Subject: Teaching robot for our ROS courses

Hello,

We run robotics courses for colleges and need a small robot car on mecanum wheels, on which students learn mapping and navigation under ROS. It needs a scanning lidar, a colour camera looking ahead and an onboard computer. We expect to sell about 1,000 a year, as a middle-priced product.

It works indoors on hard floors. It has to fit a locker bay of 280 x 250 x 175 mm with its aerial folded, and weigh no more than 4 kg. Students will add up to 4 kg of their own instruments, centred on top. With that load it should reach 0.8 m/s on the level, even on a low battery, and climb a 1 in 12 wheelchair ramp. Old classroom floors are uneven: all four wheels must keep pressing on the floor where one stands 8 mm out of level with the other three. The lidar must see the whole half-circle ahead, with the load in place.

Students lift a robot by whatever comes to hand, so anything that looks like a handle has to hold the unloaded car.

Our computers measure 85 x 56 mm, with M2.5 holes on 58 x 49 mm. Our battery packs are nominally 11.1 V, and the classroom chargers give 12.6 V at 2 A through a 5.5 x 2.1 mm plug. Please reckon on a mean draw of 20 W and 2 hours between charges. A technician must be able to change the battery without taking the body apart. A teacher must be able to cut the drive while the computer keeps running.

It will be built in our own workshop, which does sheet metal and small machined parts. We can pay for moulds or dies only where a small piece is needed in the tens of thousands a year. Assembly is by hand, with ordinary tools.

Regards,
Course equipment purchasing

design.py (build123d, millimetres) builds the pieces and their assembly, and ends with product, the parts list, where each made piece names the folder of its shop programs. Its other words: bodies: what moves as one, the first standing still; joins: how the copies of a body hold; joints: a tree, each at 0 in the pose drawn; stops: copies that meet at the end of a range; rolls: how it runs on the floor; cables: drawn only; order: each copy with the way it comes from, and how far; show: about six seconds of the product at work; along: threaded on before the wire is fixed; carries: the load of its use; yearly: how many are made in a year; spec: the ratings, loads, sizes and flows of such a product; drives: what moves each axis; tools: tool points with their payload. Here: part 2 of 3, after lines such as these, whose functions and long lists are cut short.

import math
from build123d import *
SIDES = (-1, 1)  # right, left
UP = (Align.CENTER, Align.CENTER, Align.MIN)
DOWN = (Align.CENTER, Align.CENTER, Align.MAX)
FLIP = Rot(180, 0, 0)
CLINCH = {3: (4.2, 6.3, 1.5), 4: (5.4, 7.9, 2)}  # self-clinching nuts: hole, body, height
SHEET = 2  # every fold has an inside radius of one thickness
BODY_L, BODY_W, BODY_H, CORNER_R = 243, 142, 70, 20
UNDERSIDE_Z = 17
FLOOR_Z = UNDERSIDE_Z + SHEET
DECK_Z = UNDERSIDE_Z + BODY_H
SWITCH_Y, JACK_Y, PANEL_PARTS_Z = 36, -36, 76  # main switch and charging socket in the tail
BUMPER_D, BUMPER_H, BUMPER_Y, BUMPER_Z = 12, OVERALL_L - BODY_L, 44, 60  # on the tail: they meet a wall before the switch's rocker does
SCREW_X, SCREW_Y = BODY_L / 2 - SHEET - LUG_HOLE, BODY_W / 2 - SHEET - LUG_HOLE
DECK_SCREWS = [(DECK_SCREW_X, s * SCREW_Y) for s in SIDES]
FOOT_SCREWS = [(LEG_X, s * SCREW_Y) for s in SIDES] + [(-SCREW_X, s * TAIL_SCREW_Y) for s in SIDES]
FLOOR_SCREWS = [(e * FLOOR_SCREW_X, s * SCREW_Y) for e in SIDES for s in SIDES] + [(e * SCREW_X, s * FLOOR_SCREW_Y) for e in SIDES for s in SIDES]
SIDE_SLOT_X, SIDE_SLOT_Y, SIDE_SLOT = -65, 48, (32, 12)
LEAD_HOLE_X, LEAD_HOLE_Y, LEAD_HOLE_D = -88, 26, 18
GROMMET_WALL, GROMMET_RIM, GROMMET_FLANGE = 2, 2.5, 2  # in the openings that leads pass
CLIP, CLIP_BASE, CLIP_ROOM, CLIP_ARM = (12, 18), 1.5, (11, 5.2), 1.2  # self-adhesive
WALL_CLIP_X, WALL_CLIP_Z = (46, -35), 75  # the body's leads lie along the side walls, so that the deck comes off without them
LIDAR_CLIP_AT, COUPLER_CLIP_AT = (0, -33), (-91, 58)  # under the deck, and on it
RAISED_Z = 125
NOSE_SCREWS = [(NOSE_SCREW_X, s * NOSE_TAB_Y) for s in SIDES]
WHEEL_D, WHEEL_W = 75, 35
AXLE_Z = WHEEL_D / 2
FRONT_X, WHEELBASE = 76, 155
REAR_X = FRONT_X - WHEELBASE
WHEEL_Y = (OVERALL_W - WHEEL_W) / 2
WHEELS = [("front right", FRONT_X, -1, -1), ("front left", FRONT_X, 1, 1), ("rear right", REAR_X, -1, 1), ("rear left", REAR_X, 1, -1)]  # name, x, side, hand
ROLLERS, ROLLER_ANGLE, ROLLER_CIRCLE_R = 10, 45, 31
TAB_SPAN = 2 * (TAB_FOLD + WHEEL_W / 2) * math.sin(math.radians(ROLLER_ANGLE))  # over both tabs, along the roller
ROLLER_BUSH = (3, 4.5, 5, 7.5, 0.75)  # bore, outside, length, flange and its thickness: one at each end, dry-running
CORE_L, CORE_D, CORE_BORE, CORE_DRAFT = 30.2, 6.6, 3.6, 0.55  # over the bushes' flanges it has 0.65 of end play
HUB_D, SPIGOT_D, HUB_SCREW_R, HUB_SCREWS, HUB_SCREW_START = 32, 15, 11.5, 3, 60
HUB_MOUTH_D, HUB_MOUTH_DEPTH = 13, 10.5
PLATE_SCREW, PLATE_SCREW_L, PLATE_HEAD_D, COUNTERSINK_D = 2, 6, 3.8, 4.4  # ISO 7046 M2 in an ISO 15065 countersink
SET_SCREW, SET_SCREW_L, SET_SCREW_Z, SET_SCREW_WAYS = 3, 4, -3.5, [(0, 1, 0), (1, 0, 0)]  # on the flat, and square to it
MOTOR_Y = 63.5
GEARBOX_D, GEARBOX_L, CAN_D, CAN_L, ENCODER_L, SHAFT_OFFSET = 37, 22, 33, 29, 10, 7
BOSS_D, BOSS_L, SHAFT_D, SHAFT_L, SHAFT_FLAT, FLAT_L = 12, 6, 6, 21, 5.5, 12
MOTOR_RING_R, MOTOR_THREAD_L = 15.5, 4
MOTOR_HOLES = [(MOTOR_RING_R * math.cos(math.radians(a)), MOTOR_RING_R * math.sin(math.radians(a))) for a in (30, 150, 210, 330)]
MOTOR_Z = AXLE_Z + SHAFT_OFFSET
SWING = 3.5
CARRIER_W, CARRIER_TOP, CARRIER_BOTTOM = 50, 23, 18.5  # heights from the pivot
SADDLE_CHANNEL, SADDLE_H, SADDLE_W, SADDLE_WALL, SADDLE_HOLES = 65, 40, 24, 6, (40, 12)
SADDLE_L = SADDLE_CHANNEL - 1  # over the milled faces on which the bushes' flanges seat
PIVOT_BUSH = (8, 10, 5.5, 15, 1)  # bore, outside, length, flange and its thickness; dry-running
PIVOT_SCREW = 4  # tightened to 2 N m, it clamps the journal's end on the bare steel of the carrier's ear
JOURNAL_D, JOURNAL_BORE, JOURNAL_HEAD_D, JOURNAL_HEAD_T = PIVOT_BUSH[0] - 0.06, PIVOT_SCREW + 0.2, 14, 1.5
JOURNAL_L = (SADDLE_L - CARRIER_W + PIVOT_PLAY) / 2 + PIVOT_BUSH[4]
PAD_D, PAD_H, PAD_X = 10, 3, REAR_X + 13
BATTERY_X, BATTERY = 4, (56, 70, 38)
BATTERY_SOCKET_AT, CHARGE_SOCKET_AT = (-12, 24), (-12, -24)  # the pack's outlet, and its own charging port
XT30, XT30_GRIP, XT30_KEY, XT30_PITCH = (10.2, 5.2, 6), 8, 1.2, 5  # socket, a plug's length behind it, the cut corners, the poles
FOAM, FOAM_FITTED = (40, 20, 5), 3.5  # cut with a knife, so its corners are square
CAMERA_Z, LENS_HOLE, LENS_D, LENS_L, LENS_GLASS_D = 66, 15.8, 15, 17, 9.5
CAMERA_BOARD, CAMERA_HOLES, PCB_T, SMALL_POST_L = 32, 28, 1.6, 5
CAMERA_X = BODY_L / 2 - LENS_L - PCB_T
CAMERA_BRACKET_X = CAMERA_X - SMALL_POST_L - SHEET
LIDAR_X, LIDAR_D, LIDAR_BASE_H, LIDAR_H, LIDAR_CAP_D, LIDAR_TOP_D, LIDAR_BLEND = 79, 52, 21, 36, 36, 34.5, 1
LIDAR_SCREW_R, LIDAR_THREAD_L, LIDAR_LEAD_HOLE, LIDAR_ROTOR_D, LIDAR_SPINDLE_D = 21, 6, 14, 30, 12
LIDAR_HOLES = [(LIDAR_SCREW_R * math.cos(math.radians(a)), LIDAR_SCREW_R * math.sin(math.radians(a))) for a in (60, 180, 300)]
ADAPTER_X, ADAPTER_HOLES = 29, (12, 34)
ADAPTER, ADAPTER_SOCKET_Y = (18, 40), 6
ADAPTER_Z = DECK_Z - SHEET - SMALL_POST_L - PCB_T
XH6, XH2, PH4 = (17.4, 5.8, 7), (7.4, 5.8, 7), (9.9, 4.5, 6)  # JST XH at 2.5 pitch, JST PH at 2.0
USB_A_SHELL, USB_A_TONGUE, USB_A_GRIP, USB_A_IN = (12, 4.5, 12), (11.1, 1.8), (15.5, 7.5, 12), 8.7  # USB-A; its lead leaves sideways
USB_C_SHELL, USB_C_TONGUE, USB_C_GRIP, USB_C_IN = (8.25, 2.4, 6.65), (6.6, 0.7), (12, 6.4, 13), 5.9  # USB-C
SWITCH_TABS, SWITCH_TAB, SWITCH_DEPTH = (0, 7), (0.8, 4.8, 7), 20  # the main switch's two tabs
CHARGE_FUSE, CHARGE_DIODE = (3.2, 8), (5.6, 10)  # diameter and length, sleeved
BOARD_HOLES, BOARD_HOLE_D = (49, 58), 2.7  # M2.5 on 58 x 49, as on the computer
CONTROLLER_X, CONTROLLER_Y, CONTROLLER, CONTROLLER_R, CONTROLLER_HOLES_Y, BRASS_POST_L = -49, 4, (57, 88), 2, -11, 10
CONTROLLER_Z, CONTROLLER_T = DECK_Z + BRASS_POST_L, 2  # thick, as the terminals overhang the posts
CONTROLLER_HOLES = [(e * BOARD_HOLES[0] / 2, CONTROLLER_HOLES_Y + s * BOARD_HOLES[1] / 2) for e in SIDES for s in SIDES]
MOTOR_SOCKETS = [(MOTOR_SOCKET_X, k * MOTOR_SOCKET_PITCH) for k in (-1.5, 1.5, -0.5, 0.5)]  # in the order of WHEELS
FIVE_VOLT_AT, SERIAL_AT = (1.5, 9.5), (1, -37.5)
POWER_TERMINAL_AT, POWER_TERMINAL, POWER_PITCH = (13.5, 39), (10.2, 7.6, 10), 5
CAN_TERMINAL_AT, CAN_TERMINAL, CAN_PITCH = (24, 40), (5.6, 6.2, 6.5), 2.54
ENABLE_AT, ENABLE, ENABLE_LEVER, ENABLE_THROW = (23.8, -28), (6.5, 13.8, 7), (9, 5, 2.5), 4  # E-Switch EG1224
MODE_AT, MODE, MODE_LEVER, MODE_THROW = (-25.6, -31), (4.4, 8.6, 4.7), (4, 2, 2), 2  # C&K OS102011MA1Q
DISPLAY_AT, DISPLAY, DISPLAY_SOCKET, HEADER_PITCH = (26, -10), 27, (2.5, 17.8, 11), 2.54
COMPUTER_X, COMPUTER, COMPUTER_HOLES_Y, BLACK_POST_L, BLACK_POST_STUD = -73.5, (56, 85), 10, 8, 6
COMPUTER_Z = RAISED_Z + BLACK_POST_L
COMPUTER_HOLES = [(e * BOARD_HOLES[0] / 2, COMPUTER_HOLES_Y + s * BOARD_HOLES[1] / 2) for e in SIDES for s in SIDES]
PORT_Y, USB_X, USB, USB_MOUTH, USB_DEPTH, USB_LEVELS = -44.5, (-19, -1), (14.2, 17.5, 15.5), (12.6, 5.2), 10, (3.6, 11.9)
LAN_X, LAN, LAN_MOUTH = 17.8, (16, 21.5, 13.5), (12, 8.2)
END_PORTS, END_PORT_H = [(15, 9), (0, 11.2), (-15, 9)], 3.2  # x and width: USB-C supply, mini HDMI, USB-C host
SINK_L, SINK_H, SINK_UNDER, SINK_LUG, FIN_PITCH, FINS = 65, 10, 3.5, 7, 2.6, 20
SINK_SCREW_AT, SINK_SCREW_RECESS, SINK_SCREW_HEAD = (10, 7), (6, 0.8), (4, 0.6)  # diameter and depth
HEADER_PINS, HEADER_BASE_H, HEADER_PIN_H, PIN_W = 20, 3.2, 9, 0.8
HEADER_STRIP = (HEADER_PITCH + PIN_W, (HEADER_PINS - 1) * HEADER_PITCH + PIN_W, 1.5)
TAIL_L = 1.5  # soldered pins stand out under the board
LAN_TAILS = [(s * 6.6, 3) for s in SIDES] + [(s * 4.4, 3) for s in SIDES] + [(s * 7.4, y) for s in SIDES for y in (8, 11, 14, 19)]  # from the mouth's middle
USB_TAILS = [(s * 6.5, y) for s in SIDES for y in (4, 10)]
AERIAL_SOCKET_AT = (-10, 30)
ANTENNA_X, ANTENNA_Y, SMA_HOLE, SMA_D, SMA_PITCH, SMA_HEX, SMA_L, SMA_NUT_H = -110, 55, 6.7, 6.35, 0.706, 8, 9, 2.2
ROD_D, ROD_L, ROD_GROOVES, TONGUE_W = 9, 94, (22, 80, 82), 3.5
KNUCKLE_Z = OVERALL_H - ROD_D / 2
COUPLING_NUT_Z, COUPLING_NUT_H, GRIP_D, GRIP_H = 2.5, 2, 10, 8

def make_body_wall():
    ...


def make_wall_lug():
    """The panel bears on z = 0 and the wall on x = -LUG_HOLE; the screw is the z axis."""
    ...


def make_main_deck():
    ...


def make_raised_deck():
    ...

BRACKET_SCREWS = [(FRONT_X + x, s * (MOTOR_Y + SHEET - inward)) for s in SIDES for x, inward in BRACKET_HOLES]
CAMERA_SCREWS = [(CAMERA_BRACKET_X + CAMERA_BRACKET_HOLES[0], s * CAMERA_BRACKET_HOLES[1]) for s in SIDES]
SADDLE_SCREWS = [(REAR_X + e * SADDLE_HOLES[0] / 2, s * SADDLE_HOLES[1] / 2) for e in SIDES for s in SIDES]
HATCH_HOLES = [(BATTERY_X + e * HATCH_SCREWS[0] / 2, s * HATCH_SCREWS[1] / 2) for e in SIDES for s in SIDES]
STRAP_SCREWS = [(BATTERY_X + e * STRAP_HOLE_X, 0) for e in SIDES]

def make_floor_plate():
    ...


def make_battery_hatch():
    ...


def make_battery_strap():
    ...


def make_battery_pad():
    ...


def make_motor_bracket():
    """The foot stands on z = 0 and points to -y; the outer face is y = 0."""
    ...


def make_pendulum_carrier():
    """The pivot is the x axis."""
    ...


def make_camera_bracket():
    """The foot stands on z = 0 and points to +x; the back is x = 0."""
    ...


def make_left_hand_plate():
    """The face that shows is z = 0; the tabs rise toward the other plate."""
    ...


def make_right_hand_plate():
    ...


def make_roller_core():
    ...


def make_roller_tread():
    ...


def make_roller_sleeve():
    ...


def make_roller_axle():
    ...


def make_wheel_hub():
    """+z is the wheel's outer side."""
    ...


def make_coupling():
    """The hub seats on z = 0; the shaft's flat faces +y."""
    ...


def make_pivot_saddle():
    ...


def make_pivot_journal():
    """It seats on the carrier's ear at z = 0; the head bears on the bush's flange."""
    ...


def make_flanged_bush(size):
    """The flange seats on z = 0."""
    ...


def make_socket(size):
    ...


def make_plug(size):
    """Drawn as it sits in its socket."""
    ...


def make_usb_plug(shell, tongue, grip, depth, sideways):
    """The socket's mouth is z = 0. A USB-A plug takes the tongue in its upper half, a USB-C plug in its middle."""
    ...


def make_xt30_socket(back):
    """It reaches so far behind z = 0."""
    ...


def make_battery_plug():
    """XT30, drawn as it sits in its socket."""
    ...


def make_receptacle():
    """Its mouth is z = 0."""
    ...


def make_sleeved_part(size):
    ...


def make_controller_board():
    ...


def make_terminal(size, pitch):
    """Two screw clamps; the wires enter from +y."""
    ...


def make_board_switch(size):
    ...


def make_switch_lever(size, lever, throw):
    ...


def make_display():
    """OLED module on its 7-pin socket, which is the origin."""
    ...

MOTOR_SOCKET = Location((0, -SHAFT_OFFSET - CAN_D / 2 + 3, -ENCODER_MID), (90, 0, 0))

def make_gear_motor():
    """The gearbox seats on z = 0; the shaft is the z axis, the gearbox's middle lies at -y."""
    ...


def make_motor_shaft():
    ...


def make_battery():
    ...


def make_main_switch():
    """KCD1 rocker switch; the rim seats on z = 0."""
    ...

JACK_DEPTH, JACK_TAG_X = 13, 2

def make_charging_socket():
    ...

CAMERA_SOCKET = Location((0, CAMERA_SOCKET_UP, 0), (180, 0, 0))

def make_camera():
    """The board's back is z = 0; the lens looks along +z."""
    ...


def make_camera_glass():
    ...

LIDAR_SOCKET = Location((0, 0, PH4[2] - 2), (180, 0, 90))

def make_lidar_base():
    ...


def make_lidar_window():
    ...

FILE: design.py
def make_lidar_rotor():
    with BuildPart() as rotor:
        with Locations((0, 0, 1)):
            Cylinder(LIDAR_ROTOR_D / 2, 11, align=UP)
            Cylinder(LIDAR_SPINDLE_D / 2, 10.9, align=DOWN)
        with Locations(*[Location((LIDAR_ROTOR_D / 2, s * 4.5, 6.5), (0, 90, 0)) for s in SIDES]):
            Cylinder(3.5, 4, align=DOWN, mode=Mode.SUBTRACT)  # sender and receiver
    return rotor.part


ADAPTER_SOCKETS = [Location((0, s * ADAPTER_SOCKET_Y, 0), (180, 0, 0)) for s in SIDES]


def make_lidar_adapter():
    socket = make_socket(PH4)
    with BuildPart() as adapter:
        with BuildSketch():
            RectangleRounded(*ADAPTER, 2)
            with GridLocations(*ADAPTER_HOLES, 2, 2):
                Circle(1.1, mode=Mode.SUBTRACT)
        extrude(amount=PCB_T)
        Box(4, 4, PCB_T + 1, align=UP)  # USB serial chip
        with Locations(*ADAPTER_SOCKETS):
            add(socket)
    return adapter.part


def make_computer_board():
    tails = [(LAN_X + x, PORT_Y + y) for x, y in LAN_TAILS] + [(middle + x, PORT_Y + y) for middle in USB_X for x, y in USB_TAILS]
    with BuildPart() as board:
        with BuildSketch():
            RectangleRounded(*COMPUTER, 3)
            with Locations(*COMPUTER_HOLES):
                Circle(BOARD_HOLE_D / 2, mode=Mode.SUBTRACT)
            with Locations(*tails):
                Rectangle(PIN_W, PIN_W, mode=Mode.SUBTRACT)
            with Locations((BOARD_HOLES[0] / 2, COMPUTER_HOLES_Y)), GridLocations(HEADER_PITCH, HEADER_PITCH, 2, HEADER_PINS):
                Rectangle(PIN_W, PIN_W, mode=Mode.SUBTRACT)
        extrude(amount=PCB_T)
        with Locations((0, COMPUTER_HOLES_Y, PCB_T)):
            Box(15, 15, SINK_UNDER, align=UP)  # processor and its thermal pad
        with Locations(AERIAL_SOCKET_AT):
            Cylinder(1.5, 2, align=DOWN)  # U.FL
    return board.part


def make_usb_stack():
    """Two USB-A sockets; the mouths lie in y = 0 and face -y."""
    with BuildPart() as stack:
        Box(*USB, align=(Align.CENTER, Align.MIN, Align.MIN))
        fillet(stack.edges().filter_by(Axis.Y).group_by(Axis.Z)[-1], 0.8)
        with BuildSketch(Plane.XZ):
            with Locations(*[(0, z) for z in USB_LEVELS]):
                RectangleRounded(*USB_MOUTH, 0.6)
        extrude(amount=-USB_DEPTH, mode=Mode.SUBTRACT)
        with Locations(*[(s * USB[0] / 2, USB_DEPTH / 2, z) for s in SIDES for z in USB_LEVELS]):  # the springs lanced from the shell
            Box(0.6, 7, 2.2, mode=Mode.SUBTRACT)
        with Locations(*[(s * USB[0] / 5, USB_DEPTH / 2, USB[2]) for s in SIDES]):
            Box(2.2, 7, 0.6, mode=Mode.SUBTRACT)
        with Locations(*USB_TAILS):
            Box(PIN_W, PIN_W, PCB_T + TAIL_L, align=DOWN)
    return stack.part


def make_usb_tongue():
    with BuildPart() as tongue:
        with Locations((0, USB_DEPTH)):
            Box(USB_A_TONGUE[0], USB_DEPTH - 0.5, USB_A_TONGUE[1], align=(Align.CENTER, Align.MAX, Align.MIN))
        with BuildSketch(Plane.XZ.offset(-USB_DEPTH)):  # its root fills the back of the shell
            RectangleRounded(*USB_MOUTH, 0.6)
        extrude(amount=1)
    return tongue.part


def make_network_socket():
    with BuildPart() as socket:
        Box(*LAN, align=(Align.CENTER, Align.MIN, Align.MIN))
        with BuildSketch(Plane.XZ):
            network_mouth(0)
            with Locations((-5.6, 1.7), (5.6, 1.7)):
                Rectangle(2.8, 1.6)  # link lamps
        extrude(amount=-14, mode=Mode.SUBTRACT)
        with Locations(*LAN_TAILS):
            Box(PIN_W, PIN_W, PCB_T + TAIL_L, align=DOWN)
    return socket.part


def network_mouth(inset):
    """RJ45, with the latch below."""
    with Locations((0, 7.6)):
        Rectangle(LAN_MOUTH[0] - 2 * inset, LAN_MOUTH[1] - 2 * inset)
    with Locations((0, 3.4)):
        Rectangle(5.6 - 2 * inset, 4.4 - 2 * inset)


def make_network_liner():
    with BuildPart() as liner:
        with BuildSketch(Plane.XZ):
            network_mouth(0)
        extrude(amount=-14)
        with BuildSketch(Plane.XZ):
            network_mouth(0.4)
        extrude(amount=-13, mode=Mode.SUBTRACT)
    return liner.part


def make_end_port(width):
    """The mouth lies in y = 0 and faces +y."""
    with BuildPart() as port:
        with BuildSketch(Plane.XZ):
            with Locations((0, END_PORT_H / 2)):
                RectangleRounded(width, END_PORT_H, 1.2)
        extrude(amount=7)
        with BuildSketch(Plane.XZ):
            with Locations((0, END_PORT_H / 2)):
                RectangleRounded(width - 0.7, END_PORT_H - 0.7, 0.9)
                Rectangle(width - 2.4, USB_C_TONGUE[1], mode=Mode.SUBTRACT)
        extrude(amount=6, mode=Mode.SUBTRACT)
    return port.part


def make_header_base():
    with BuildPart() as base:
        with GridLocations(0, HEADER_PITCH, 1, HEADER_PINS):
            Box(2 * HEADER_PITCH, HEADER_PITCH - 0.3, HEADER_BASE_H, align=UP)
        Box(2 * HEADER_PITCH - 0.6, HEADER_PINS * HEADER_PITCH, HEADER_BASE_H, align=UP)
        Box(*HEADER_STRIP, align=UP, mode=Mode.SUBTRACT)
        with GridLocations(HEADER_PITCH, HEADER_PITCH, 2, HEADER_PINS):
            Box(PIN_W, PIN_W, HEADER_BASE_H, align=UP, mode=Mode.SUBTRACT)
    return base.part


def make_header_pins():
    with BuildPart() as pins:
        Box(*HEADER_STRIP, align=UP)  # the forty pins are drawn as one
        with Locations((0, 0, HEADER_PIN_H)), GridLocations(HEADER_PITCH, HEADER_PITCH, 2, HEADER_PINS):
            Box(PIN_W, PIN_W, HEADER_PIN_H + PCB_T + TAIL_L, align=DOWN)
    return pins.part


def make_heat_sink():
    """Stands on the board's top, z = 0."""
    with BuildPart() as sink:
        with Locations((0, COMPUTER_HOLES_Y, SINK_UNDER)):
            Box(COMPUTER[0], SINK_L, SINK_H - SINK_UNDER, align=UP)
        with Locations(*COMPUTER_HOLES):
            Box(SINK_LUG, SINK_LUG, SINK_H, align=UP)
        chamfer(sink.edges().filter_by(Axis.Z).filter_by(lambda e: e.length > SINK_H - 0.1), 1)
        with Locations((BOARD_HOLES[0] / 2, COMPUTER_HOLES_Y)):  # room for the header
            Box(SINK_LUG, BOARD_HOLES[1] - SINK_LUG, SINK_H, align=UP, mode=Mode.SUBTRACT)
        with Locations((0, COMPUTER_HOLES_Y + SINK_L / 2, SINK_UNDER + 1.5)), GridLocations(FIN_PITCH, 0, FINS, 1):
            Box(FIN_PITCH / 2, 3, SINK_H - SINK_UNDER - 2.5, align=UP, mode=Mode.SUBTRACT)
        with Locations((0, COMPUTER_HOLES_Y, SINK_UNDER + 1.5)), GridLocations(FIN_PITCH, 0, FINS - 4, 1):  # air runs through between the fins
            Box(FIN_PITCH / 2, SINK_L, SINK_H - SINK_UNDER - 2.5, align=UP, mode=Mode.SUBTRACT)
        with Locations(*COMPUTER_HOLES):
            Cylinder(2.5 / 2, BLACK_POST_STUD, align=UP, mode=Mode.SUBTRACT)
        with Locations((*SINK_SCREW_AT, SINK_H)):  # the lid's screw in its recess
            Cylinder(SINK_SCREW_RECESS[0] / 2, SINK_SCREW_RECESS[1], align=DOWN, mode=Mode.SUBTRACT)
            with Locations((0, 0, -SINK_SCREW_RECESS[1])):
                Cylinder(SINK_SCREW_HEAD[0] / 2, SINK_SCREW_HEAD[1], align=UP)
    return sink.part


def make_grommet(opening):
    """Lines that opening of the deck, whose top is z = 0."""
    with BuildPart(mode=Mode.PRIVATE) as grommet:
        with BuildSketch(Plane.XY, Plane.XY.offset(-SHEET - GROMMET_FLANGE)):
            offset(opening, GROMMET_RIM)
        extrude(amount=GROMMET_FLANGE)
        fillet(grommet.edges().filter_by(Axis.Z, reverse=True), 0.4 * GROMMET_FLANGE)
        extrude(opening, -SHEET)
        with BuildSketch():
            offset(opening, -GROMMET_WALL)
        extrude(amount=SHEET + GROMMET_FLANGE, both=True, mode=Mode.SUBTRACT)
    return grommet.part


def make_round_grommet():
    return make_grommet(Circle(LEAD_HOLE_D / 2))


def make_oval_grommet():
    return make_grommet(SlotOverall(*SIDE_SLOT))


def make_cable_clip():
    """The adhesive face is z = 0; the leads run along x, and slip in at +y."""
    width, height = CLIP_ROOM
    with BuildPart() as clip:
        with BuildSketch():
            RectangleRounded(*CLIP, 2)
        extrude(amount=-CLIP_BASE)
        with BuildSketch(Plane.YZ), Locations((0, -CLIP_BASE - height / 2)):
            RectangleRounded(width + 2 * CLIP_ARM, height + 2 * CLIP_ARM, 0.5 + CLIP_ARM)
            RectangleRounded(width, height, 0.5, mode=Mode.SUBTRACT)
            with Locations((width / 2, height / 4)):
                Rectangle(3 * CLIP_ARM, height / 2, mode=Mode.SUBTRACT)
        extrude(amount=CLIP[0] / 4, both=True)
    return clip.part


SMA_TAIL = 5


def make_antenna_socket():
    """The shoulder seats under the deck on z = 0."""
    with BuildPart() as socket:
        with BuildSketch():
            RegularPolygon(SMA_HEX / 2, 6, major_radius=False)
        extrude(amount=-1.5)
        Cylinder(2, SMA_TAIL, align=DOWN)
        Cylinder(SMA_D / 2, SMA_L, align=UP)
    return socket.part


def make_antenna_coupling():
    """The deck's top is z = 0."""
    with BuildPart() as coupling:
        with Locations((0, 0, COUPLING_NUT_Z)):
            Cylinder(ROD_D / 2, COUPLING_NUT_H, align=UP)
            Cylinder(ROD_D / 2 - 0.5, GRIP_H, align=UP)
        Cylinder(SMA_D / 2, SMA_L - SHEET, align=UP, mode=Mode.SUBTRACT)
    return coupling.part


def make_antenna_stem():
    knuckle, r = KNUCKLE_Z - RAISED_Z, ROD_D / 2
    with BuildPart() as stem:
        with BuildSketch(Plane.YZ) as tongue:
            with Locations((0, knuckle)):
                Rectangle(ROD_D, ROD_D)
            fillet(tongue.vertices().group_by(Axis.Y)[-1].sort_by(Axis.X)[0], r - 0.01)
        extrude(amount=TONGUE_W / 2, both=True)
        Cylinder(r, 2 * knuckle, align=UP, mode=Mode.INTERSECT)
        with Locations((0, 0, COUPLING_NUT_Z + COUPLING_NUT_H)):
            Cylinder(r, knuckle - r - COUPLING_NUT_Z - COUPLING_NUT_H, align=UP)
            Cylinder(GRIP_D / 2, GRIP_H, align=UP)
            Cylinder(r - 0.5, GRIP_H - COUPLING_NUT_H, align=UP, mode=Mode.SUBTRACT)
        with Locations(Location((0, 0, knuckle), (0, 90, 0))):
            Cylinder(1, ROD_D - 1)  # rivet
    return stem.part


def make_antenna_rod():
    """The knuckle is the x axis; the rod points to -y."""
    r = ROD_D / 2
    with BuildPart() as rod:
        with BuildSketch() as outline:
            with Locations((0, r)):
                Rectangle(r, ROD_L + r, align=(Align.MIN, Align.MAX))
            fillet(outline.vertices().group_by(Axis.X)[-1].sort_by(Axis.Y)[-1], r - 0.05)
            fillet(outline.vertices().group_by(Axis.Y)[0].sort_by(Axis.X)[-1], r - 1)
            with Locations(*[(r, -at) for at in ROD_GROOVES]):
                Rectangle(0.6, 0.6, mode=Mode.SUBTRACT)
        revolve(axis=Axis.Y)
        Box(TONGUE_W, ROD_D + 0.04, 2 * ROD_D, mode=Mode.SUBTRACT)
        Cylinder(1.02, 2 * ROD_D, rotation=(0, 90, 0), mode=Mode.SUBTRACT)
    return rod.part


# ---------------------------------------------------------------- standard fasteners

BUTTON_HEADS = {2.5: (4.7, 1.4, 1.5), 3: (5.7, 1.65, 2), 4: (7.6, 2.2, 2.5)}  # ISO 7380: head, height, key
CAP_HEADS = {2: (3.8, 2, 1.5), 4: (7, 4, 3)}  # ISO 4762
WASHER_BORE, WASHER_D, WASHER_T = 4.3, 9, 0.8  # ISO 7089 M4


def make_button_screw(d, length):
    head, height, key = BUTTON_HEADS[d]
    with BuildPart() as screw:
        with BuildSketch(Plane.XZ):
            with BuildLine():
                Polyline((0.38 * d, height), (0, height), (0, -length), (0.38 * d, -length), (d / 2, 0.12 * d - length), (d / 2, 0), (head / 2, 0), (head / 2, 0.15 * height))
                RadiusArc((head / 2, 0.15 * height), (0.38 * d, height), -0.6 * head)
            make_face()
        revolve(axis=Axis.Z)
        with BuildSketch(Plane.XY.offset(height)):
            RegularPolygon(key / 2, 6, major_radius=False)
        extrude(amount=-0.6 * height, mode=Mode.SUBTRACT)
    return screw.part


def make_cap_screw(d, length):
    head, height, key = CAP_HEADS[d]
    with BuildPart() as screw:
        Cylinder(head / 2, height, align=UP)
        Cylinder(d / 2, length, align=DOWN)
        rims = screw.edges().filter_by(GeomType.CIRCLE).group_by(Axis.Z)
        chamfer(rims[0] + rims[-1], 0.1 * d)
        with BuildSketch(Plane.XY.offset(height)):
            RegularPolygon(key / 2, 6, major_radius=False)
        extrude(amount=-0.55 * height, mode=Mode.SUBTRACT)
    return screw.part


def make_plate_screw():
    """The head lies flush with z = 0."""
    shank, head, rim, neck = PLATE_SCREW / 2, PLATE_HEAD_D / 2, (COUNTERSINK_D - PLATE_HEAD_D) / 2, (COUNTERSINK_D - PLATE_SCREW) / 2
    with BuildPart() as screw:
        with BuildSketch(Plane.XZ):
            Polygon((0, 0), (0, -PLATE_SCREW_L), (shank, -PLATE_SCREW_L), (shank, -neck), (head, -rim), (head, 0), align=None)
        revolve(axis=Axis.Z)
        with BuildSketch():  # cross recess
            Rectangle(1.9, 0.5)
            Rectangle(0.5, 1.9)
        extrude(amount=-0.9, mode=Mode.SUBTRACT)
    return screw.part


def make_set_screw():
    with BuildPart() as screw:
        Cylinder(SET_SCREW / 2, SET_SCREW_L, align=DOWN)
        chamfer(screw.edges().group_by(Axis.Z)[0], 0.35)
        with BuildSketch():
            RegularPolygon(1.5 / 2, 6, major_radius=False)
        extrude(amount=-1.5, mode=Mode.SUBTRACT)
    return screw.part


def make_washer():
    with BuildPart() as washer:
        Cylinder(WASHER_D / 2, WASHER_T, align=UP)
        Hole(WASHER_BORE / 2)
    return washer.part


def make_hexagon(d, flats, height, collar=0):
    """A nut or a tapped post; a lock nut has a collar round its nylon ring."""
    with BuildPart() as nut:
        with BuildSketch():
            RegularPolygon(flats / 2, 6, major_radius=False)
        extrude(amount=height)
        if collar:
            with Locations((0, 0, height)):
                Cone(0.475 * flats, 0.4 * flats, collar, align=UP)
        Hole(d / 2)
    return nut.part


def make_computer_post():
    with BuildPart() as post:
        with BuildSketch():
            RegularPolygon(5 / 2, 6, major_radius=False)
        extrude(amount=BLACK_POST_L)
        Cylinder(2.5 / 2, BLACK_POST_L + BLACK_POST_STUD, align=UP)
        Cylinder(2.5 / 2, BLACK_POST_STUD, align=UP, mode=Mode.SUBTRACT)
    return post.part


def make_clinch_nut(d):
    hole, body, height = CLINCH[d]
    with BuildPart() as nut:
        Cylinder(body / 2, height, align=UP)
        Cylinder(hole / 2, 0.9, align=DOWN)
        Hole(d / 2)
    return nut.part


def make_rubber_foot(d, height):
    with BuildPart() as foot:
        Cone(0.42 * d, d / 2, height, align=DOWN)
    return foot.part


# ---------------------------------------------------------------- places

def facing(point, way, x_dir=None):
    """A place whose z axis points that way."""
    return Plane(origin=point, x_dir=x_dir, z_dir=way).location


def from_above(points, z):
    return [Pos(x, y, z) for x, y in points]


def from_below(points, z):
    return [facing((x, y, z), (0, 0, -1), (1, 0, 0)) for x, y in points]


def inward(x, y):
    return (0, -math.copysign(1, y), 0) if abs(y) == SCREW_Y else (-math.copysign(1, x), 0, 0)


LUGS = [facing((x, y, DECK_Z - SHEET), (0, 0, -1), inward(x, y)) for x, y in DECK_SCREWS + FOOT_SCREWS] + [facing((x, y, FLOOR_Z), (0, 0, 1), inward(x, y)) for x, y in FLOOR_SCREWS]
MOTORS = [facing((x, side * MOTOR_Y, AXLE_Z), (0, side, 0), (side, 0, 0)) for _, x, side, _ in WHEELS]
COUPLINGS = [facing((x, side * (WHEEL_Y - WHEEL_W / 2), AXLE_Z), (0, side, 0), (-side, 0, 0)) for _, x, side, _ in WHEELS]
SET_SCREWS = [c * facing(Vector(0, 0, SET_SCREW_Z) + Vector(outward) * (seat + SET_SCREW_L), outward) for c in COUPLINGS for outward, seat in zip(SET_SCREW_WAYS, (SHAFT_FLAT - SHAFT_D / 2, SHAFT_D / 2))]
HUBS = [facing((x, side * WHEEL_Y, AXLE_Z), (0, side, 0), (1, 0, 0)) for _, x, side, _ in WHEELS]
PLATES = {hand: [hub * turn * Pos(0, 0, -WHEEL_W / 2) for hub, wheel in zip(HUBS, WHEELS) if wheel[3] == hand for turn in (FLIP, Rot())] for hand in (-1, 1)}  # outer, inner
PLATE_SCREWS = [hub * turn * Rot(0, 0, HUB_SCREW_START + k * 360 / HUB_SCREWS) * Pos(HUB_SCREW_R, 0, WHEEL_W / 2) for hub in HUBS for turn in (Rot(), FLIP) for k in range(HUB_SCREWS)]
ROLLER_PLACES = [hub * Rot(0, 0, k * 360 / ROLLERS) * Pos(ROLLER_CIRCLE_R, 0) * Rot(-wheel[3] * ROLLER_ANGLE, 0, 0) for hub, wheel in zip(HUBS, WHEELS) for k in range(ROLLERS)]
PIVOT_ENDS = [facing((REAR_X, 0, MOTOR_Z), (e, 0, 0)) for e in SIDES]
BRACKETS = [facing((FRONT_X, s * (MOTOR_Y + SHEET), FLOOR_Z), (0, 0, 1), (s, 0, 0)) for s in SIDES]
CAMERA = facing((CAMERA_X, 0, CAMERA_Z), (1, 0, 0), (0, 1, 0))
CAMERA_CORNERS = [CAMERA * Pos(e * CAMERA_HOLES / 2, s * CAMERA_HOLES / 2) for e in SIDES for s in SIDES]
ADAPTER_PLACE = Pos(ADAPTER_X, 0, ADAPTER_Z)
ADAPTER_CORNERS = [ADAPTER_PLACE * Pos(e * ADAPTER_HOLES[0] / 2, s * ADAPTER_HOLES[1] / 2) for e in SIDES for s in SIDES]
LIDAR = Pos(LIDAR_X, 0, DECK_Z)
WALL_CLIPS = {(x, s): facing((x, s * (BODY_W / 2 - SHEET), WALL_CLIP_Z), (0, s, 0), (-s, 0, 0)) for s in SIDES for x in WALL_CLIP_X}  # open at the top
LIDAR_CLIP, COUPLER_CLIP = Pos(*LIDAR_CLIP_AT, DECK_Z - SHEET), Pos(*COUPLER_CLIP_AT, DECK_Z) * FLIP
IN_CLIP = -CLIP_BASE - CLIP_ROOM[1] / 2
COUPLER = COUPLER_CLIP * Pos(0, 0, IN_CLIP) * facing((0, 0, 0), (-1, 0, 0), (0, -1, 0))
CONTROLLER_TOP = Pos(CONTROLLER_X, CONTROLLER_Y, CONTROLLER_Z + CONTROLLER_T)
CONTROLLER_POSTS = [(CONTROLLER_X + x, CONTROLLER_Y + y) for x, y in CONTROLLER_HOLES]
COMPUTER_PLACE = Pos(COMPUTER_X, 0, COMPUTER_Z)
COMPUTER_TOP = COMPUTER_PLACE * Pos(0, 0, PCB_T)
COMPUTER_POSTS = [(COMPUTER_X + x, y) for x, y in COMPUTER_HOLES]
HEADER = COMPUTER_TOP * Pos(BOARD_HOLES[0] / 2, COMPUTER_HOLES_Y)
ANTENNA = Pos(ANTENNA_X, ANTENNA_Y, RAISED_Z)
SWITCH = facing((-BODY_L / 2, SWITCH_Y, PANEL_PARTS_Z), (-1, 0, 0), (0, 1, 0))
JACK = facing((-BODY_L / 2, JACK_Y, PANEL_PARTS_Z), (-1, 0, 0), (0, 1, 0))
BATTERY_PLACE = Pos(BATTERY_X, 0, UNDERSIDE_Z)
BATTERY_PLUGS = [BATTERY_PLACE * Pos(*BATTERY_SOCKET_AT, BATTERY[2]), COUPLER]
RECEPTACLES = [SWITCH * Pos(x, 0, SWITCH_TAB[2] - SWITCH_DEPTH) * FLIP for x in SWITCH_TABS]
FUSE = JACK * Pos(-JACK_TAG_X, 0, -JACK_DEPTH) * FLIP
DIODE = FUSE * Pos(0, 0, CHARGE_FUSE[1])
DRIVER_SOCKETS = [CONTROLLER_TOP * Location((x, y), 90) for x, y in MOTOR_SOCKETS]
MOTOR_PLUGS = [motor * MOTOR_SOCKET for motor in MOTORS] + DRIVER_SOCKETS
POWER_PLUGS = [CONTROLLER_TOP * Location(FIVE_VOLT_AT, 90), BATTERY_PLACE * Pos(*CHARGE_SOCKET_AT, BATTERY[2])]
SIGNAL_PLUGS = {"camera": CAMERA * CAMERA_SOCKET, "lidar": LIDAR * LIDAR_SOCKET, "adapter in": ADAPTER_PLACE * ADAPTER_SOCKETS[1], "adapter out": ADAPTER_PLACE * ADAPTER_SOCKETS[0],
                "controller": CONTROLLER_TOP * Location(SERIAL_AT, 90)}
END_PLACES = [COMPUTER_TOP * Pos(x, COMPUTER[1] / 2 + 0.5) for x, _ in END_PORTS]
USB_A_PLUGS = [COMPUTER_TOP * facing((USB_X[0], PORT_Y, z), (0, -1, 0), (1, 0, 0)) for z in USB_LEVELS]  # camera, lidar
USB_C_PLUGS = [port * facing((0, 0, END_PORT_H / 2), (0, 1, 0), (1, 0, 0)) for port in END_PLACES[::2]]  # supply, controller

if __name__ == "__main__":
    lug, bracket, journal = make_wall_lug(), make_motor_bracket(), make_pivot_journal()
    motor, shaft, coupling, hub = make_gear_motor(), make_motor_shaft(), make_coupling(), make_wheel_hub()
    left_plate, right_plate = make_left_hand_plate(), make_right_hand_plate()
    core, tread, sleeve, roller_axle = make_roller_core(), make_roller_tread(), make_roller_sleeve(), make_roller_axle()
    roller_bush, pivot_bush = make_flanged_bush(ROLLER_BUSH), make_flanged_bush(PIVOT_BUSH)
    stop_pad, bumper = make_rubber_foot(PAD_D, PAD_H), make_rubber_foot(BUMPER_D, BUMPER_H)
    m3_nut, pivot_nut, lock_nut = make_clinch_nut(3), make_clinch_nut(PIVOT_SCREW), make_hexagon(2, 4, 1.6, 0.6)
    m3x5, m3x6, m3x8 = (make_button_screw(3, length) for length in (5, 6, 8))
    m25x6, pivot_screw, m2x4, m4x16 = make_button_screw(2.5, 6), make_button_screw(PIVOT_SCREW, 16), make_cap_screw(2, 4), make_cap_screw(4, 16)
    set_screw, plate_screw, washer = make_set_screw(), make_plate_screw(), make_washer()
    grommet, clip, battery_plug, receptacle = make_oval_grommet(), make_cable_clip(), make_battery_plug(), make_receptacle()
    brass_post, small_post, black_post = make_hexagon(2.5, 5, BRASS_POST_L), make_hexagon(2, 4, SMALL_POST_L), make_computer_post()
    motor_socket, motor_plug, power_plug, signal_plug = make_socket(XH6), make_plug(XH6), make_plug(XH2), make_plug(PH4)
    usb_stack, usb_tongue, usb_c = make_usb_stack(), make_usb_tongue(), make_end_port(END_PORTS[0][1])
    usb_a_plug = make_usb_plug(USB_A_SHELL, USB_A_TONGUE, USB_A_GRIP, USB_A_IN, sideways=True)
    usb_c_plug = make_usb_plug(USB_C_SHELL, USB_C_TONGUE, USB_C_GRIP, USB_C_IN, sideways=False)
    wheel_seat = WHEEL_W / 2 - HUB_MOUTH_DEPTH

    assembly = Compound(children=[
        Location((0, 0, UNDERSIDE_Z)) * make_floor_plate(),  # Floor plate-1
        Location((0, 0, 0)) * make_body_wall(),  # Body wall-1
        *[place * lug for place in LUGS],  # Wall lug
        *[place * Pos(0, 0, SHEET) * m3_nut for place in LUGS],  # Lug nut
        *[facing((-BODY_L / 2, s * BUMPER_Y, BUMPER_Z), (1, 0, 0)) * bumper for s in SIDES],  # Tail bumper
        Location((0, 0, DECK_Z - SHEET)) * make_main_deck(),  # Main deck-1
        *[place * m3_nut for place in from_below(NOSE_SCREWS, DECK_Z - SHEET)],  # Nose nut
        Location((LEAD_HOLE_X, LEAD_HOLE_Y, DECK_Z)) * make_round_grommet(),  # Round grommet-1
        *[Pos(SIDE_SLOT_X, s * SIDE_SLOT_Y, DECK_Z) * grommet for s in SIDES],  # Oval grommet
        *[place * clip for place in (*WALL_CLIPS.values(), LIDAR_CLIP, COUPLER_CLIP)],  # Cable clip
        Location((0, 0, 0)) * make_raised_deck(),  # Raised deck-1
        *[place * m3x6 for place in from_below(FLOOR_SCREWS, UNDERSIDE_Z)],  # Floor screw
        *[place * m3x6 for place in from_above(DECK_SCREWS, DECK_Z)],  # Deck screw
        *[place * m3x8 for place in from_above(FOOT_SCREWS, DECK_Z + SHEET)],  # Foot screw
        *[place * m3x6 for place in from_above(NOSE_SCREWS, DECK_Z + SHEET)],  # Nose screw

        *[place * bracket for place in BRACKETS],  # Motor bracket
        *[place * m3_nut for place in from_above(BRACKET_SCREWS + CAMERA_SCREWS, FLOOR_Z + SHEET)],  # Bracket nut
        *[place * m3x6 for place in from_below(BRACKET_SCREWS + CAMERA_SCREWS, UNDERSIDE_Z)],  # Bracket screw, thread lock
        Location((REAR_X, 0, FLOOR_Z)) * make_pivot_saddle(),  # Pivot saddle-1
        *[place * m3x8 for place in from_below(SADDLE_SCREWS, UNDERSIDE_Z)],  # Saddle screw, thread lock
        Location((REAR_X, 0, MOTOR_Z)) * make_pendulum_carrier(),  # Pendulum carrier-1
        *[end * Pos(0, 0, CARRIER_W / 2 - SHEET) * FLIP * pivot_nut for end in PIVOT_ENDS],  # Pivot nut
        *[end * Pos(0, 0, SADDLE_L / 2) * pivot_bush for end in PIVOT_ENDS],  # Pivot bush
        *[end * Pos(0, 0, CARRIER_W / 2) * journal for end in PIVOT_ENDS],  # Pivot journal
        *[end * Pos(0, 0, CARRIER_W / 2 + JOURNAL_L + JOURNAL_HEAD_T) * pivot_screw for end in PIVOT_ENDS],  # Pivot screw, thread lock
        *[place * stop_pad for place in from_below([(PAD_X, s * MOTOR_Y) for s in SIDES], FLOOR_Z)],  # Stop pad

        *[place * motor for place in MOTORS],  # Gear motor
        *[place * Rot(0, 0, 180) * shaft for place in MOTORS],  # Gear motor shaft

        *[place * Pos(x, y - SHAFT_OFFSET, SHEET) * m3x5 for place in MOTORS for x, y in MOTOR_HOLES],  # Motor screw, thread lock
        *[place * coupling for place in COUPLINGS],  # Coupling
        *[place * set_screw for place in SET_SCREWS],  # Set screw, thread lock
        *[place * hub for place in HUBS],  # Wheel hub
        *[place * left_plate for place in PLATES[-1]],  # Left-hand wheel plate
        *[place * right_plate for place in PLATES[1]],  # Right-hand wheel plate
        *[place * plate_screw for place in PLATE_SCREWS],  # Plate screw, thread lock
        *[place * Pos(0, 0, wheel_seat) * washer for place in HUBS],  # Wheel washer
        *[place * Pos(0, 0, wheel_seat + WASHER_T) * m4x16 for place in HUBS],  # Wheel screw, thread lock
        *[place * core for place in ROLLER_PLACES],  # Roller core
        *[place * tread for place in ROLLER_PLACES],  # Roller tread
        *[place * turn * Pos(0, 0, CORE_L / 2) * roller_bush for place in ROLLER_PLACES for turn in (Rot(), FLIP)],  # Roller bush
        *[place * sleeve for place in ROLLER_PLACES],  # Roller sleeve
        *[place * roller_axle for place in ROLLER_PLACES],  # Roller axle
        *[place * turn * Pos(0, 0, TAB_SPAN / 2) * lock_nut for place in ROLLER_PLACES for turn in (Rot(), FLIP)],  # Roller lock nut

        Location((BATTERY_X, 0, UNDERSIDE_Z - SHEET)) * make_battery_hatch(),  # Battery hatch-1
        BATTERY_PLACE * make_battery(),  # Battery-1
        *[place * battery_plug for place in BATTERY_PLUGS],  # Battery plug
        COUPLER * make_xt30_socket(XT30_GRIP),  # Deck coupler-1
        BATTERY_PLACE * Pos(0, 0, BATTERY[2] + FOAM_FITTED - FOAM[2]) * make_battery_pad(),  # Battery pad-1
        BATTERY_PLACE * make_battery_strap(),  # Battery strap-1
        *[place * m3_nut for place in from_above(HATCH_HOLES + STRAP_SCREWS, FLOOR_Z)],  # Hatch nut
        *[place * m3x6 for place in from_below(HATCH_HOLES + STRAP_SCREWS, UNDERSIDE_Z - SHEET)],  # Hatch screw
        SWITCH * make_main_switch(),  # Main switch-1
        *[place * receptacle for place in RECEPTACLES],  # Switch receptacle
        JACK * make_charging_socket(),  # Charging socket-1
        JACK * FLIP * Pos(0, 0, SHEET) * make_hexagon(8, 13, 4),  # Charging socket nut-1
        FUSE * make_sleeved_part(CHARGE_FUSE),  # Charging fuse-1
        DIODE * make_sleeved_part(CHARGE_DIODE),  # Charging diode-1

        Location((CAMERA_BRACKET_X, 0, FLOOR_Z)) * make_camera_bracket(),  # Camera bracket-1
        CAMERA * make_camera(),  # Camera-1
        CAMERA * Pos(0, 0, PCB_T + LENS_L - 2) * make_camera_glass(),  # Camera lens-1
        *[place * Pos(0, 0, -SMALL_POST_L) * small_post for place in CAMERA_CORNERS],  # Camera post
        *[place * seat * m2x4 for seat in (FLIP * Pos(0, 0, SMALL_POST_L + SHEET), Pos(0, 0, PCB_T)) for place in CAMERA_CORNERS],  # Camera screw
        LIDAR * make_lidar_base(),  # Lidar base-1
        LIDAR * Pos(0, 0, LIDAR_BASE_H) * make_lidar_window(),  # Lidar window-1
        LIDAR * Pos(0, 0, LIDAR_BASE_H) * make_lidar_rotor(),  # Lidar rotor-1
        *[LIDAR * place * m25x6 for place in from_below(LIDAR_HOLES, -SHEET)],  # Lidar screw
        ADAPTER_PLACE * make_lidar_adapter(),  # Serial adapter-1
        *[place * Pos(0, 0, PCB_T) * small_post for place in ADAPTER_CORNERS],  # Adapter post
        *[place * seat * m2x4 for seat in (Pos(0, 0, PCB_T + SMALL_POST_L + SHEET), FLIP) for place in ADAPTER_CORNERS],  # Adapter screw

        Location((CONTROLLER_X, CONTROLLER_Y, CONTROLLER_Z)) * make_controller_board(),  # Controller board-1
        *[place * brass_post for place in from_above(CONTROLLER_POSTS, DECK_Z)],  # Controller post
        *[place * m25x6 for place in from_below(CONTROLLER_POSTS, DECK_Z - SHEET) + from_above(CONTROLLER_POSTS, CONTROLLER_Z + CONTROLLER_T)],  # Controller screw
        *[place * motor_socket for place in DRIVER_SOCKETS],  # Motor socket
        POWER_PLUGS[0] * make_socket(XH2),  # Five volt socket-1
        SIGNAL_PLUGS["controller"] * make_socket(PH4),  # Serial socket-1
        CONTROLLER_TOP * Pos(POWER_TERMINAL_AT) * make_terminal(POWER_TERMINAL, POWER_PITCH),  # Power terminal-1
        CONTROLLER_TOP * Pos(CAN_TERMINAL_AT) * make_terminal(CAN_TERMINAL, CAN_PITCH),  # CAN terminal-1
        CONTROLLER_TOP * Pos(ENABLE_AT) * make_board_switch(ENABLE),  # Enable switch-1
        CONTROLLER_TOP * Pos(ENABLE_AT) * make_switch_lever(ENABLE, ENABLE_LEVER, ENABLE_THROW),  # Enable switch toggle-1
        CONTROLLER_TOP * Location(MODE_AT, 180) * make_board_switch(MODE),  # Mode switch-1
        CONTROLLER_TOP * Location(MODE_AT, 180) * make_switch_lever(MODE, MODE_LEVER, MODE_THROW),  # Mode switch toggle-1
        CONTROLLER_TOP * Pos(DISPLAY_AT) * make_display(),  # Display-1
        *[place * motor_plug for place in MOTOR_PLUGS],  # Motor plug
        *[place * power_plug for place in POWER_PLUGS],  # Power plug
        *[place * signal_plug for place in SIGNAL_PLUGS.values()],  # Signal plug
        *[place * usb_a_plug for place in USB_A_PLUGS],  # USB-A plug
        *[place * usb_c_plug for place in USB_C_PLUGS],  # USB-C plug

        COMPUTER_PLACE * make_computer_board(),  # Computer board-1
        COMPUTER_TOP * make_heat_sink(),  # Computer heat sink-1
        *[COMPUTER_TOP * Pos(x, PORT_Y) * usb_stack for x in USB_X],  # Computer USB socket
        *[COMPUTER_TOP * Pos(x, PORT_Y, z) * usb_tongue for x, z in ((USB_X[0], USB_LEVELS[0]), (USB_X[0], USB_LEVELS[1]), (USB_X[1], USB_LEVELS[1]))],  # Computer USB 2 tongue
        COMPUTER_TOP * Pos(USB_X[1], PORT_Y, USB_LEVELS[0]) * usb_tongue,  # Computer USB 3 tongue-1
        COMPUTER_TOP * Pos(LAN_X, PORT_Y) * make_network_socket(),  # Computer network socket-1
        COMPUTER_TOP * Pos(LAN_X, PORT_Y) * make_network_liner(),  # Computer network liner-1
        *[place * usb_c for place in END_PLACES[::2]],  # Computer USB-C socket
        END_PLACES[1] * make_end_port(END_PORTS[1][1]),  # Computer HDMI socket-1
        HEADER * make_header_base(),  # Computer header-1
        HEADER * make_header_pins(),  # Computer header pins-1
        *[place * black_post for place in from_above(COMPUTER_POSTS, RAISED_Z)],  # Computer post
        *[place * m25x6 for place in from_below(COMPUTER_POSTS, RAISED_Z - SHEET)],  # Computer screw
        ANTENNA * Pos(0, 0, -SHEET) * make_antenna_socket(),  # Antenna socket-1
        ANTENNA * make_hexagon(SMA_D, SMA_HEX, SMA_NUT_H),  # Antenna nut-1
        ANTENNA * make_antenna_coupling(),  # Antenna coupling-1
        ANTENNA * make_antenna_stem(),  # Antenna stem-1
        Location((ANTENNA_X, ANTENNA_Y, KNUCKLE_Z)) * make_antenna_rod(),  # Antenna rod-1
    ])


# ---------------------------------------------------------------- product

def copies(name, first, count=1):
    return [f"{name}-{k}" for k in range(first, first + count)]


def point(place, x=0, y=0, z=0):
    return [round(v, 3) for v in (place * Pos(x, y, z)).position]


def way(place, x=0, y=0, z=1):
    return [round(v, 5) for v in (place * Pos(x, y, z)).position - place.position]


def thread(d, pitch, start, end, male=False):
    return {"male": male, "d": d, "pitch": pitch, "from": list(start), "to": list(end)}


def put(names, direction=None, travel=30):
    step = {"put": [names] if isinstance(names, str) else names}
    return {**step, "from": list(direction), "travel": travel} if direction else step


def group(name, *steps):
    return {"group": name, "steps": list(steps)}


def made(folder, material, finish, **more):
    return {"folder": folder, "material": material, "finish": finish, **more}


def bought(name, material, finish, grams, **more):
    return {"bought": name, "material": material, "finish": finish, "grams": grams, **more}


def black(name):
    return {"bought": name, "finish": "blackened steel"}


ABOVE, BELOW, AHEAD, BEHIND = (0, 0, 1), (0, 0, -1), (1, 0, 0), (-1, 0, 0)
ALUMINIUM_SHEET, ALUMINIUM_BAR, STEEL_SHEET, STRONG_SHEET, POWDER = "aluminium 5052-H32", "aluminium 6061-T6", "steel DC01", "structural steel S355", "#3c3d41 paint"
MOTOR_NAME = "gear motor 37 mm, 12 V, 30:1, 365 rpm, 0.1 N m rated, 0.45 N m and 3.2 A stalled, 500-line two-channel encoder, suppression capacitors"
BUSH_NAME, BUSH_PLASTIC = "flanged plain bush {} x {} x {}, flange {}, plastic", "filled pa6 with solid lubricant"
COMPUTER_NAME = "single-board computer 85 x 56 with heat sink, 5 V 8 W"
LIDAR_NAME = "360 degree time-of-flight lidar 52 x 36 with brushless motor and encoder, 25 m, 10 Hz, 5 V 1 W"
CAMERA_NAME = "USB camera module 32 x 32, M12 lens, 5 V 0.7 W"
ANTENNA_NAME = "2.4 GHz dipole antenna, SMA, with friction hinge"
SMA_NAME = "SMA bulkhead socket with nut and U.FL lead"
ENABLE_NAME, MODE_NAME = "right-angle slide switch EG1224, 1 pole, 30 V 0.2 A", "right-angle slide switch OS102011MA1Q, 1 pole, 12 V 0.1 A"


def post_threads(d, pitch, length):
    return [thread(d, pitch, (0, 0, 0), (0, 0, length / 2)), thread(d, pitch, (0, 0, length), (0, 0, length / 2))]


small_post_entry = bought("hexagon standoff M2 x 5, female-female, 4 across flats, brass", "brass", "brass", 0.5, threads=post_threads(2, 0.4, SMALL_POST_L))
pieces = {
    "Floor plate": made("floor_plate", ALUMINIUM_SHEET, POWDER),
    "Body wall": made("body_wall", ALUMINIUM_SHEET, POWDER),
    "Wall lug": made("wall_lug", ALUMINIUM_SHEET, POWDER),
    "Main deck": made("main_deck", ALUMINIUM_SHEET, POWDER),
    "Raised deck": made("raised_deck", STRONG_SHEET, POWDER),  # it bears the payload, and the robot when that is lifted by the nose bar
    "Battery hatch": made("battery_hatch", ALUMINIUM_SHEET, POWDER),
    "Battery strap": made("battery_strap", ALUMINIUM_SHEET, POWDER),
    "Camera bracket": made("camera_bracket", ALUMINIUM_SHEET, POWDER),
    "Battery pad": made("battery_pad", "foam", "black foam"),
    "Motor bracket": made("motor_bracket", STEEL_SHEET, POWDER),
    "Pendulum carrier": made("pendulum_carrier", STEEL_SHEET, POWDER),
    "Pivot saddle": made("pivot_saddle", ALUMINIUM_BAR, "black anodised aluminium",
                         threads=[thread(3, 0.5, (x - REAR_X, y, 0), (x - REAR_X, y, SADDLE_WALL)) for x, y in SADDLE_SCREWS]),
    "Pivot journal": made("pivot_journal", "brass C360", "brass"),
    "Coupling": made("coupling", ALUMINIUM_BAR, "aluminium"),
    "Wheel hub": made("wheel_hub", ALUMINIUM_BAR, "aluminium"),
    "Left-hand wheel plate": made("left_hand_plate", ALUMINIUM_SHEET, "aluminium"),
    "Right-hand wheel plate": made("right_hand_plate", ALUMINIUM_SHEET, "aluminium"),
    "Roller core": made("roller_core", "PA6-GF30", "black plastic"),  # TPU bonds to it
    "Roller tread": made("roller_tread", "TPU", "black rubber"),
    "Roller sleeve": made("roller_sleeve", "stainless steel 304", "stainless steel"),
    "Roller axle": made("roller_axle", "stainless steel 304", "stainless steel"),
    "Controller board": made("controller_board", "FR4", "green plastic"),

    **{name: {"bought": "CLINCH M3"} for name in ("Lug nut", "Nose nut", "Bracket nut", "Hatch nut")},
    **{name: black("ISO7380 M3x6") for name in ("Floor screw", "Deck screw", "Nose screw", "Bracket screw, thread lock", "Hatch screw")},
    **{name: black("ISO7380 M3x8") for name in ("Foot screw", "Saddle screw, thread lock")},
    **{name: black("ISO7380 M2.5x6") for name in ("Lidar screw", "Controller screw", "Computer screw")},
    **{name: black("ISO4762 M2x4") for name in ("Camera screw", "Adapter screw")},
    "Pivot nut": {"bought": "CLINCH M4"},
    "Pivot screw, thread lock": black("ISO7380 M4x16"),
    "Motor screw, thread lock": black("ISO7380 M3x5"),
    "Set screw, thread lock": black("ISO4026 M3x4"),
    "Plate screw, thread lock": bought("countersunk screw ISO 7046 M2 x 6, cross recess", "steel", "blackened steel", 0.17,
                                       threads=[thread(PLATE_SCREW, 0.4, (0, 0, (PLATE_SCREW - COUNTERSINK_D) / 2), (0, 0, -PLATE_SCREW_L), True)]),
    "Wheel screw, thread lock": {"bought": "ISO4762 M4x16"},
    "Wheel washer": {"bought": "ISO7089 M4"},
    "Roller lock nut": {"bought": "ISO10511 M2"},
    "Stop pad": {"bought": "FOOT 10x3"},
    "Tail bumper": {"bought": "FOOT 12x7"},
    "Charging socket": {"bought": "JACK 5.5x2.1"},
    "Charging socket nut": {"bought": "ISO4035 M8x1"},
    "Round grommet": bought("rubber grommet for an 18 mm hole, 18 x 14, 2 mm panel", "rubber", "black rubber", 1.7, flexible=True),
    "Oval grommet": bought("oval rubber grommet for a 32 x 12 slot, 2 mm panel", "rubber", "black rubber", 2.3, flexible=True),
    "Cable clip": bought("self-adhesive cable clip 18 x 12, nylon", "pa66", "black plastic", 0.5),
    "Camera post": small_post_entry,
    "Adapter post": small_post_entry,
    "Controller post": bought("hexagon standoff M2.5 x 10, female-female, 5 across flats, brass", "brass", "brass", 1.5, threads=post_threads(2.5, 0.45, BRASS_POST_L)),
    "Computer post": bought("male-female hexagon standoff M2.5 x 8 + 6, 5 across flats, black anodised aluminium", "aluminium", "black paint", 0.5,
                            threads=[thread(2.5, 0.45, (0, 0, 0), (0, 0, BLACK_POST_STUD)), thread(2.5, 0.45, (0, 0, BLACK_POST_L), (0, 0, BLACK_POST_L + BLACK_POST_STUD), True)]),

    "Pivot bush": bought(BUSH_NAME.format(*PIVOT_BUSH), BUSH_PLASTIC, "#3a3b3e plastic", 0.37),
    "Roller bush": bought(BUSH_NAME.format(*ROLLER_BUSH), BUSH_PLASTIC, "#3a3b3e plastic", 0.09),
    "Gear motor": bought(MOTOR_NAME, "steel", "steel", 165,
                         threads=[thread(3, 0.5, (x, y - SHAFT_OFFSET, 0), (x, y - SHAFT_OFFSET, -MOTOR_THREAD_L)) for x, y in MOTOR_HOLES]),
    "Gear motor shaft": bought(MOTOR_NAME, "steel", "steel", 7),
    "Battery": bought("lithium battery pack 3S2P 18650, 11.1 V 5.1 Ah, with protection board, fuse, thermistor and charging port", "lithium cells", "black plastic", 310),
    "Battery plug": bought("XT30 plug, 15 A", "PA6", "yellow plastic", 1.5),
    "Deck coupler": bought("XT30 in-line socket, 15 A", "PA6", "yellow plastic", 1.5),
    "Switch receptacle": bought("fully insulated push-on receptacle 4.8 x 0.8, 15 A", "brass", "red plastic", 0.8),
    "Charging fuse": bought("axial fuse 3 A, in heat-shrink sleeve", "copper", "black plastic", 0.3),
    "Charging diode": bought("Schottky diode SB540, 5 A 40 V, in heat-shrink sleeve", "copper", "black plastic", 1.2),
    "Main switch": bought("rectangular rocker switch 21 x 15, cut-out 19.2 x 13, 1-pole, 10 A", "pa66", "black plastic", 4),
    "Camera": bought(CAMERA_NAME, "FR4", "#38393b plastic", 12),
    "Camera lens": bought(CAMERA_NAME, "glass", "#1b1d20 plastic", 0.3),
    # The lidar's three threads are brass inserts, drawn as part of its case
    "Lidar base": bought(LIDAR_NAME, "ABS", "#1e1f22 plastic", 42, threads=[thread(2.5, 0.45, (x, y, 0), (x, y, LIDAR_THREAD_L)) for x, y in LIDAR_HOLES]),
    "Lidar window": bought(LIDAR_NAME, "PC", "#1e1f22 plastic", 4),
    "Lidar rotor": bought(LIDAR_NAME, "ABS", "black plastic", 14),
    "Serial adapter": bought("USB serial adapter board for the lidar, 5 V 0.1 W", "FR4", "green plastic", 4),

    "Motor socket": bought("JST XH socket, 6 ways, 3 A", "PA6", "#e4e8e0 plastic", 0.7),
    "Five volt socket": bought("JST XH socket, 2 ways, 3 A", "PA6", "white plastic", 0.3),
    "Serial socket": bought("JST PH socket, 4 ways, 2 A", "PA6", "white plastic", 0.3),
    "Motor plug": bought("JST XH plug, 6 ways, 3 A", "PA6", "#e4e8e0 plastic", 0.5),
    "Power plug": bought("JST XH plug, 2 ways, 3 A", "PA6", "white plastic", 0.2),
    "Signal plug": bought("JST PH plug, 4 ways, 2 A", "PA6", "white plastic", 0.2),
    "USB-A plug": bought("USB-A plug, side-angled, moulded on its lead, 2 A", "PVC", "black plastic", 3.5),
    "USB-C plug": bought("USB-C plug, moulded on its lead, 3 A", "PVC", "black plastic", 2),
    "Power terminal": bought("KF301 screw terminal, 2 ways, 5.0 pitch, 15 A", "PA6", "#2a5698 plastic", 2.5),
    "CAN terminal": bought("KF128 screw terminal, 2 ways, 2.54 pitch, 6 A", "PA6", "#2f8a48 plastic", 0.8),
    "Enable switch": bought(ENABLE_NAME, "PA6", "#2f8a48 plastic", 1.8),
    "Enable switch toggle": bought(ENABLE_NAME, "PA6", "#2f8a48 plastic", 0.15),
    "Mode switch": bought(MODE_NAME, "PA6", "white plastic", 0.6),
    "Mode switch toggle": bought(MODE_NAME, "PA6", "white plastic", 0.02),
    "Display": bought("OLED module 0.96 inch on a 7-pin header, 3.3 V 0.1 W", "FR4", "#2c2d33 plastic", 4),

    "Computer board": bought(COMPUTER_NAME, "FR4", "#1c2440 plastic", 26),
    "Computer heat sink": bought(COMPUTER_NAME, "aluminium", "#2b2c2f paint", 42,
                                 threads=[thread(2.5, 0.45, (x, y, 0), (x, y, BLACK_POST_STUD)) for x, y in COMPUTER_HOLES]),
    "Computer USB socket": bought(COMPUTER_NAME, "steel", "chrome", 4),
    "Computer USB 2 tongue": bought(COMPUTER_NAME, "PA6", "#55585c plastic", 0.2),
    "Computer USB 3 tongue": bought(COMPUTER_NAME, "PA6", "#2468c0 plastic", 0.2),
    "Computer network socket": bought(COMPUTER_NAME, "steel", "chrome", 5),
    "Computer network liner": bought(COMPUTER_NAME, "PA6", "black plastic", 0.5),
    "Computer USB-C socket": bought(COMPUTER_NAME, "steel", "chrome", 0.5),
    "Computer HDMI socket": bought(COMPUTER_NAME, "steel", "chrome", 0.7),
    "Computer header": bought(COMPUTER_NAME, "PA6", "#2f8ae0 plastic", 1),
    "Computer header pins": bought(COMPUTER_NAME, "brass", "chrome", 1.5),
    "Antenna socket": bought(SMA_NAME, "brass", "gold", 3, threads=[thread(SMA_D, SMA_PITCH, (0, 0, 0), (0, 0, SMA_L), True)]),
    "Antenna nut": bought(SMA_NAME, "brass", "nickel", 0.5, threads=[thread(SMA_D, SMA_PITCH, (0, 0, 0), (0, 0, SMA_NUT_H))]),
    "Antenna coupling": bought(ANTENNA_NAME, "brass", "gold", 2, threads=[thread(SMA_D, SMA_PITCH, (0, 0, COUPLING_NUT_Z), (0, 0, SMA_L - SHEET))]),
    "Antenna stem": bought(ANTENNA_NAME, "ABS", "#2a2b2e plastic", 2),
    "Antenna rod": bought(ANTENNA_NAME, "ABS", "#2a2b2e plastic", 5),
}

bodies = {
    "chassis": ["Floor plate-1"],
    "pendulum": ["Pendulum carrier-1", *copies("Pivot nut", 1, 2), *copies("Pivot journal", 1, 2), *copies("Pivot screw, thread lock", 1, 2),
                 *copies("Gear motor", 3, 2), *copies("Motor screw, thread lock", 9, 8), *copies("Motor plug", 3, 2)],
    "lidar rotor": ["Lidar rotor-1"],
    "antenna": ["Antenna rod-1"],
}
joints = [
    {"name": "pendulum", "type": "hinge", "on": "chassis", "moves": "pendulum", "at": [REAR_X, 0, MOTOR_Z], "axis": [1, 0, 0], "range": [-SWING, SWING], "holds_by": "load",
     "lifted": True},
    {"name": "lidar", "type": "hinge", "on": "chassis", "moves": "lidar rotor", "at": point(LIDAR, z=LIDAR_BASE_H), "axis": [0, 0, 1]},
    {"name": "antenna", "type": "hinge", "on": "chassis", "moves": "antenna", "at": [ANTENNA_X, ANTENNA_Y, KNUCKLE_Z], "axis": [-1, 0, 0], "range": [0, 90],
     "holds_by": ["Antenna rod-1", "Antenna stem-1"]},  # the stem, which also swivels on its coupling, is drawn fast
]
SOLDERED = [*copies("Motor socket", 1, 4), "Five volt socket-1", "Serial socket-1", "Power terminal-1", "CAN terminal-1", "Enable switch-1", "Mode switch-1", "Display-1"]
COMPUTER_PORTS = [*copies("Computer USB socket", 1, 2), "Computer network socket-1", *copies("Computer USB-C socket", 1, 2), "Computer HDMI socket-1", "Computer header-1"]
COMPUTER_INSERTS = {"Computer USB 2 tongue-1": "Computer USB socket-1", "Computer USB 2 tongue-2": "Computer USB socket-1", "Computer USB 2 tongue-3": "Computer USB socket-2",
                    "Computer USB 3 tongue-1": "Computer USB socket-2", "Computer network liner-1": "Computer network socket-1", "Computer header pins-1": "Computer header-1"}
GROMMETS = ["Round grommet-1", *copies("Oval grommet", 1, 2)]
